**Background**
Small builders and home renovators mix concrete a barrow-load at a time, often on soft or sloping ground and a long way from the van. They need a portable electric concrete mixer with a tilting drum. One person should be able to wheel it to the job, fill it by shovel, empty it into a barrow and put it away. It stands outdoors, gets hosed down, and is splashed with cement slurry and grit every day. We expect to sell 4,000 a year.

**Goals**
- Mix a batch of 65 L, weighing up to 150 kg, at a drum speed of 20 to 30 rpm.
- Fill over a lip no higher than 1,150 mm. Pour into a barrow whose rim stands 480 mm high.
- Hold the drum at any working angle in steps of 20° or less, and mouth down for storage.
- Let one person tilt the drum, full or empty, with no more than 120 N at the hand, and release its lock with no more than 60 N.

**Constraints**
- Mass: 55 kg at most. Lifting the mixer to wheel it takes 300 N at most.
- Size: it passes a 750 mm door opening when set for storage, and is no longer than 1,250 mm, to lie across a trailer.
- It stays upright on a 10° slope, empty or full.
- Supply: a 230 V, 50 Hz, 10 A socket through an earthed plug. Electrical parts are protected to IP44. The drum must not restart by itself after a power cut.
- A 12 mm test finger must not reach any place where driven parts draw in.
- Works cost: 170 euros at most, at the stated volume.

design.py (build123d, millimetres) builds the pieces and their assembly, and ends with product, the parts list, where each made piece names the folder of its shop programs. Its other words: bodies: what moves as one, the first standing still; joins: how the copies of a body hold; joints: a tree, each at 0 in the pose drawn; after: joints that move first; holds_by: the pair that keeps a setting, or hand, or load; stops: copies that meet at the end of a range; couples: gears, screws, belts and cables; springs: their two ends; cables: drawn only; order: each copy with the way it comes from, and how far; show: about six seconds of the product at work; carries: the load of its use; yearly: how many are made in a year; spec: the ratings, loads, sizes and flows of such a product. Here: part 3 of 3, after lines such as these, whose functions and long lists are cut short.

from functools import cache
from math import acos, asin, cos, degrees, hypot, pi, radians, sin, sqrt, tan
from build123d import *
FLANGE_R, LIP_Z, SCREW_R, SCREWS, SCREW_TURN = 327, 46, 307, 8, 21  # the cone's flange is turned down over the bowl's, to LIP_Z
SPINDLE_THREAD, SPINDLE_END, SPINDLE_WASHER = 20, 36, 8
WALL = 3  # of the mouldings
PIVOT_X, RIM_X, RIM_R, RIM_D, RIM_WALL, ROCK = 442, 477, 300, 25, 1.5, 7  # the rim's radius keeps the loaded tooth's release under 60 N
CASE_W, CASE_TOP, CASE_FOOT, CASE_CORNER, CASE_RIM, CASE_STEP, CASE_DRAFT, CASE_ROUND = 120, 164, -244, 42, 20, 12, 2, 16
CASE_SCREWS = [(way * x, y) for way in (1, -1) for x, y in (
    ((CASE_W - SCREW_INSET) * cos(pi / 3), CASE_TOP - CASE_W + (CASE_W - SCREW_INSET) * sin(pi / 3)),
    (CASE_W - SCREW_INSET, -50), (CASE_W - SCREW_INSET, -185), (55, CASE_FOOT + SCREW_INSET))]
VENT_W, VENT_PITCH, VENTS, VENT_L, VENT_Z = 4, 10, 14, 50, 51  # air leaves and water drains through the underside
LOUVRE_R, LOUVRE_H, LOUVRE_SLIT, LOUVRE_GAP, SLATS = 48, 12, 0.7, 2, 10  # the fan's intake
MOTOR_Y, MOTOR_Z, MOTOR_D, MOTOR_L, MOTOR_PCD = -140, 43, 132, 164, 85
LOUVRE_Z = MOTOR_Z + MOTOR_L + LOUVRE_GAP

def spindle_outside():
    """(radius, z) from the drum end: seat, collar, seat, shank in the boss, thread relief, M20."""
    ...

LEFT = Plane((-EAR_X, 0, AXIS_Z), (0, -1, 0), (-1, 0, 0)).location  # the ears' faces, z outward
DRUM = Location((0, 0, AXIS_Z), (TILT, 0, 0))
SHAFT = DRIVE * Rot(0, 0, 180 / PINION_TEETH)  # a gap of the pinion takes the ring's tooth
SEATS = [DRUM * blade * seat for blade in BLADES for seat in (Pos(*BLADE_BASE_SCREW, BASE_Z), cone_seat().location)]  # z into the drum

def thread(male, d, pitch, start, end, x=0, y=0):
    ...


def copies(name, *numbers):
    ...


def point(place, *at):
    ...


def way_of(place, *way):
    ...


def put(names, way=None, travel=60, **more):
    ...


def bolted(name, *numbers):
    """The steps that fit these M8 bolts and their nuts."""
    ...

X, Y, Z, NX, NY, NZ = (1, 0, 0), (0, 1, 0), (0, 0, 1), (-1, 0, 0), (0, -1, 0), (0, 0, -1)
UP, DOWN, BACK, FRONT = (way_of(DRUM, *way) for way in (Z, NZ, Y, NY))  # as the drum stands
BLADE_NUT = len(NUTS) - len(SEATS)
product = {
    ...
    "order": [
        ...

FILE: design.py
        {"group": "axle bracket", "steps": [
            put("Axle head-1"), put("Front strut-1", NY), put("Rear strut-1", Y), put("Axle-1", NZ),
            *[step for n, way in ((1, NY), (2, Y)) for step in (
                put(f"Split pin-{2 * n - 1}", Z, 40), put(f"Axle washer-{2 * n - 1}", way, 80), put([f"Wheel centre-{n}", f"Tyre-{n}"], way, 80),
                put(f"Axle washer-{2 * n}", way, 20), put(f"Split pin-{2 * n}", Z, 40))]]},
        put(copies("Long sleeve", 1, 2, 3, 4), NY), put("Short sleeve-1", NX), put("Short sleeve-2", X),
        put("@leg", X), *bolted("Leg bolt", 3, 4), *bolted("Side bolt", 2), put("@axle bracket", NX, 200), *bolted("Leg bolt", 1, 2), *bolted("Side bolt", 1),

        {"group": "yoke", "steps": [
            put("Yoke-1"), put(copies("Yoke cap", 1, 2), UP), put("Tilt trunnion-1", X), put("Spindle boss-1", UP), put("Drive trunnion-1", X, 110), put(copies("Trunnion circlip", 3, 4), NX, 80),
            {"group": "shaft", "steps": [put("Pinion shaft-1"), *[put([f"Shaft bearing inner ring-{n}", f"Shaft bearing outer ring-{n}"], way) for n, way in ((1, X), (2, NX))]]},
            put("@shaft", NX, 130), put("Shaft bearing circlip-1", NX), put("Spacer-1", X, 30), put("Pinion key-1", way_of(SHAFT, *X), 10), put("Pinion-1", X, 30),
            put("Pinion circlip-1", X, 10), put("Bearing block-1", NX, 90), put("Trunnion circlip-1", X, 120), put("Bearing block-2", X, 120), put("Trunnion circlip-2", X, 80),
            put("Long guard-1", BACK), put("Short guard-1", FRONT), put(copies("Guard screw", 1, 2), BACK, 15), put(copies("Guard screw", 3, 4), FRONT, 15)]},
        put("@yoke", Z, 80), *bolted("Block bolt", 1, 2),
        put("Locking plate-1", X, 80), *bolted("Ear bolt", 1, 2),
        {"group": "handwheel", "steps": [put("Spoke-1"), put("Spring pocket-1", NX), put("Lock tooth-1", NX), put("Handwheel rim-1", X), put("Lock spring-1", UP, 45)]},
        # The wheel goes on to one side, with the spring free, and is pushed across until the sleeve enters
        put("@handwheel", X, 80), put("Pivot sleeve-1", FRONT, 45), put("Pivot bolt-1", FRONT, 62), put("Pivot nut-1", BACK, 20),
        {"group": "end plate", "steps": [
            put("End plate-1"), put("Cover gasket-1", NX), put("Cable gland-1", X), put("Gland nut-1", NX), put("Earth stud-1", X),
            put("Capacitor-1", NX), put("Capacitor nut-1", X), put(copies("Shield stud", 1, 2, 3), X), put(copies("Standoff", 1, 2, 3), NX)]},
        put("@end plate", NX), *bolted("Ear bolt", 3, 4), *bolted("Lug bolt", 1, 2), put("Trunnion circlip-5", NX), put("Mains cord-1", in_place="threaded"),

        put("Earth terminal-1", NX), put("Earth nut-1", NX), put("Earth terminal-2", NX), put("Earth lock nut-1", NX),
        put("Spacer-2", NX), put("Pulley key-1", way_of(SHAFT, *X), 10), put("Pulley-1", NX), put("Pulley washer-1", NX), put("Pulley bolt-1", NX),
        {"group": "motor", "steps": [put(["Motor-1", "Motor shaft-1"]), put("Motor bracket-1", X),
                                     put(copies("Lock washer", *range(SCREWS + 1, SCREWS + 5)), X), put(copies("Motor screw", 1, 2, 3, 4), X)]},
        # The belt hangs on the motor's pulley as the bracket goes on, and is then rolled onto the large one
        put("@motor", NX), put("Belt-1", in_place="wound"), *bolted("Bracket bolt", 1, 2, 3, 4),
        put("Belt shield-1", path=[[-2, 0, 0], [0, 0, 260]]), put("Lead clip-1", NX), put(copies("Clip screw", 1, 2, 3), NX),
        {"group": "cover", "steps": [put("Cover-1"), put(["Switch-1", "Start button-1", "Stop button-1"], NX), put(copies("Switch screw", 1, 2), NX)]},
        put("@cover", NX, 240), put(copies("Cover screw", *range(1, len(CASE_SCREWS) + 1)), X, 35),
        {"group": "drum", "steps": [
            put("Bowl-1"), put("Hub-1", DOWN), put("Hub dish-1", DOWN, 110),
            put(["Drum bearing inner ring-1", "Drum bearing outer ring-1"], DOWN, 100), put("Spindle-1", DOWN, 100),  # each bearing is pressed by its outer ring
            put(["Drum bearing inner ring-2", "Drum bearing outer ring-2"], DOWN, 110), put("Hub circlip-1", DOWN, 90), put("Shim-1", DOWN, 90),
            put(copies("Blade", 1, 2), UP, 300), put(copies("Bonded seal", 1, 3), DOWN, 10), put(copies("Blade screw", 1, 3), DOWN, 22),
            put(copies("Flange nut", BLADE_NUT + 1, BLADE_NUT + 3), UP, 15),
            put("Ring gear-1", DOWN, 480), put("Flange gasket-1", UP, 260), put(copies("Flange washer", *range(1, SCREWS + 1)), UP, 10),
            put("Cone-1", UP, 260), put(copies("Lock washer", *range(1, SCREWS + 1)), UP, 10), put(copies("Flange screw", *range(1, SCREWS + 1)), UP, 18),
            *[step for n in (2, 4) for step in (put(f"Bonded seal-{n}", way_of(SEATS[n - 1], *NZ), 10), put(f"Blade screw-{n}", way_of(SEATS[n - 1], *NZ), 22),
                                                put(f"Flange nut-{BLADE_NUT + n}", path=[way_of(SEATS[n - 1], 0, 0, 150), way_of(DRUM, 0, 0, 250)]))]]},
        put("@drum", UP, 460), put("Spindle washer-1", DOWN, 40), put("Spindle nut-1", DOWN, 40),
    ],
    "show": [  # the drum turns clockwise, seen from its mouth: the pinion's torque then holds the mouth up, and its push unloads the bearings
        {"move": {"start": 3}, "seconds": 0.2}, {"move": {"start": 0, "motor": -9000}, "seconds": 1.8, "steady": True},
        {"move": {"lock": ROCK, "motor": -11000}, "seconds": 0.4, "steady": True}, {"move": {"tilt": 60, "motor": -18500}, "seconds": 1.5, "steady": True},
        {"move": {"motor": -21500}, "seconds": 0.6, "steady": True}, {"move": {"tilt": 0, "motor": -28000}, "seconds": 1.3, "steady": True},
        {"move": {"lock": 0, "motor": -30000}, "seconds": 0.4, "steady": True}, {"move": {"stop": 3}, "seconds": 0.2}, {"move": {"stop": 0}, "seconds": 0.2},
    ],
    "carries": [{"on": ["Bowl-1"], "newtons": 1600}],
    "spec": {"size": [1130, None, 1310], "grams": 55000, "volts": 230, "watts": 550, "ip": 44,
             "flows": [{"of": "air", "bar": 0.001, "in": point(LEFT, 0, MOTOR_Y, LOUVRE_Z + LOUVRE_H / 2),
                        "out": point(LEFT, VENT_PITCH / 2, CASE_FOOT + CASE_STEP + WALL, VENT_Z), "bore": VENT_W - 1}],
             "loads": [{"joint": "drum", "newton_metres": 140}, {"in": "End plate-1", "bar": 0.001}]},  # the case is vented: only the fan's pressure
}
product["pieces"]["Spindle"]["threads"] = [thread(True, SPINDLE_THREAD, 2.5, spindle_outside()[-3][1], spindle_outside()[-1][1])]
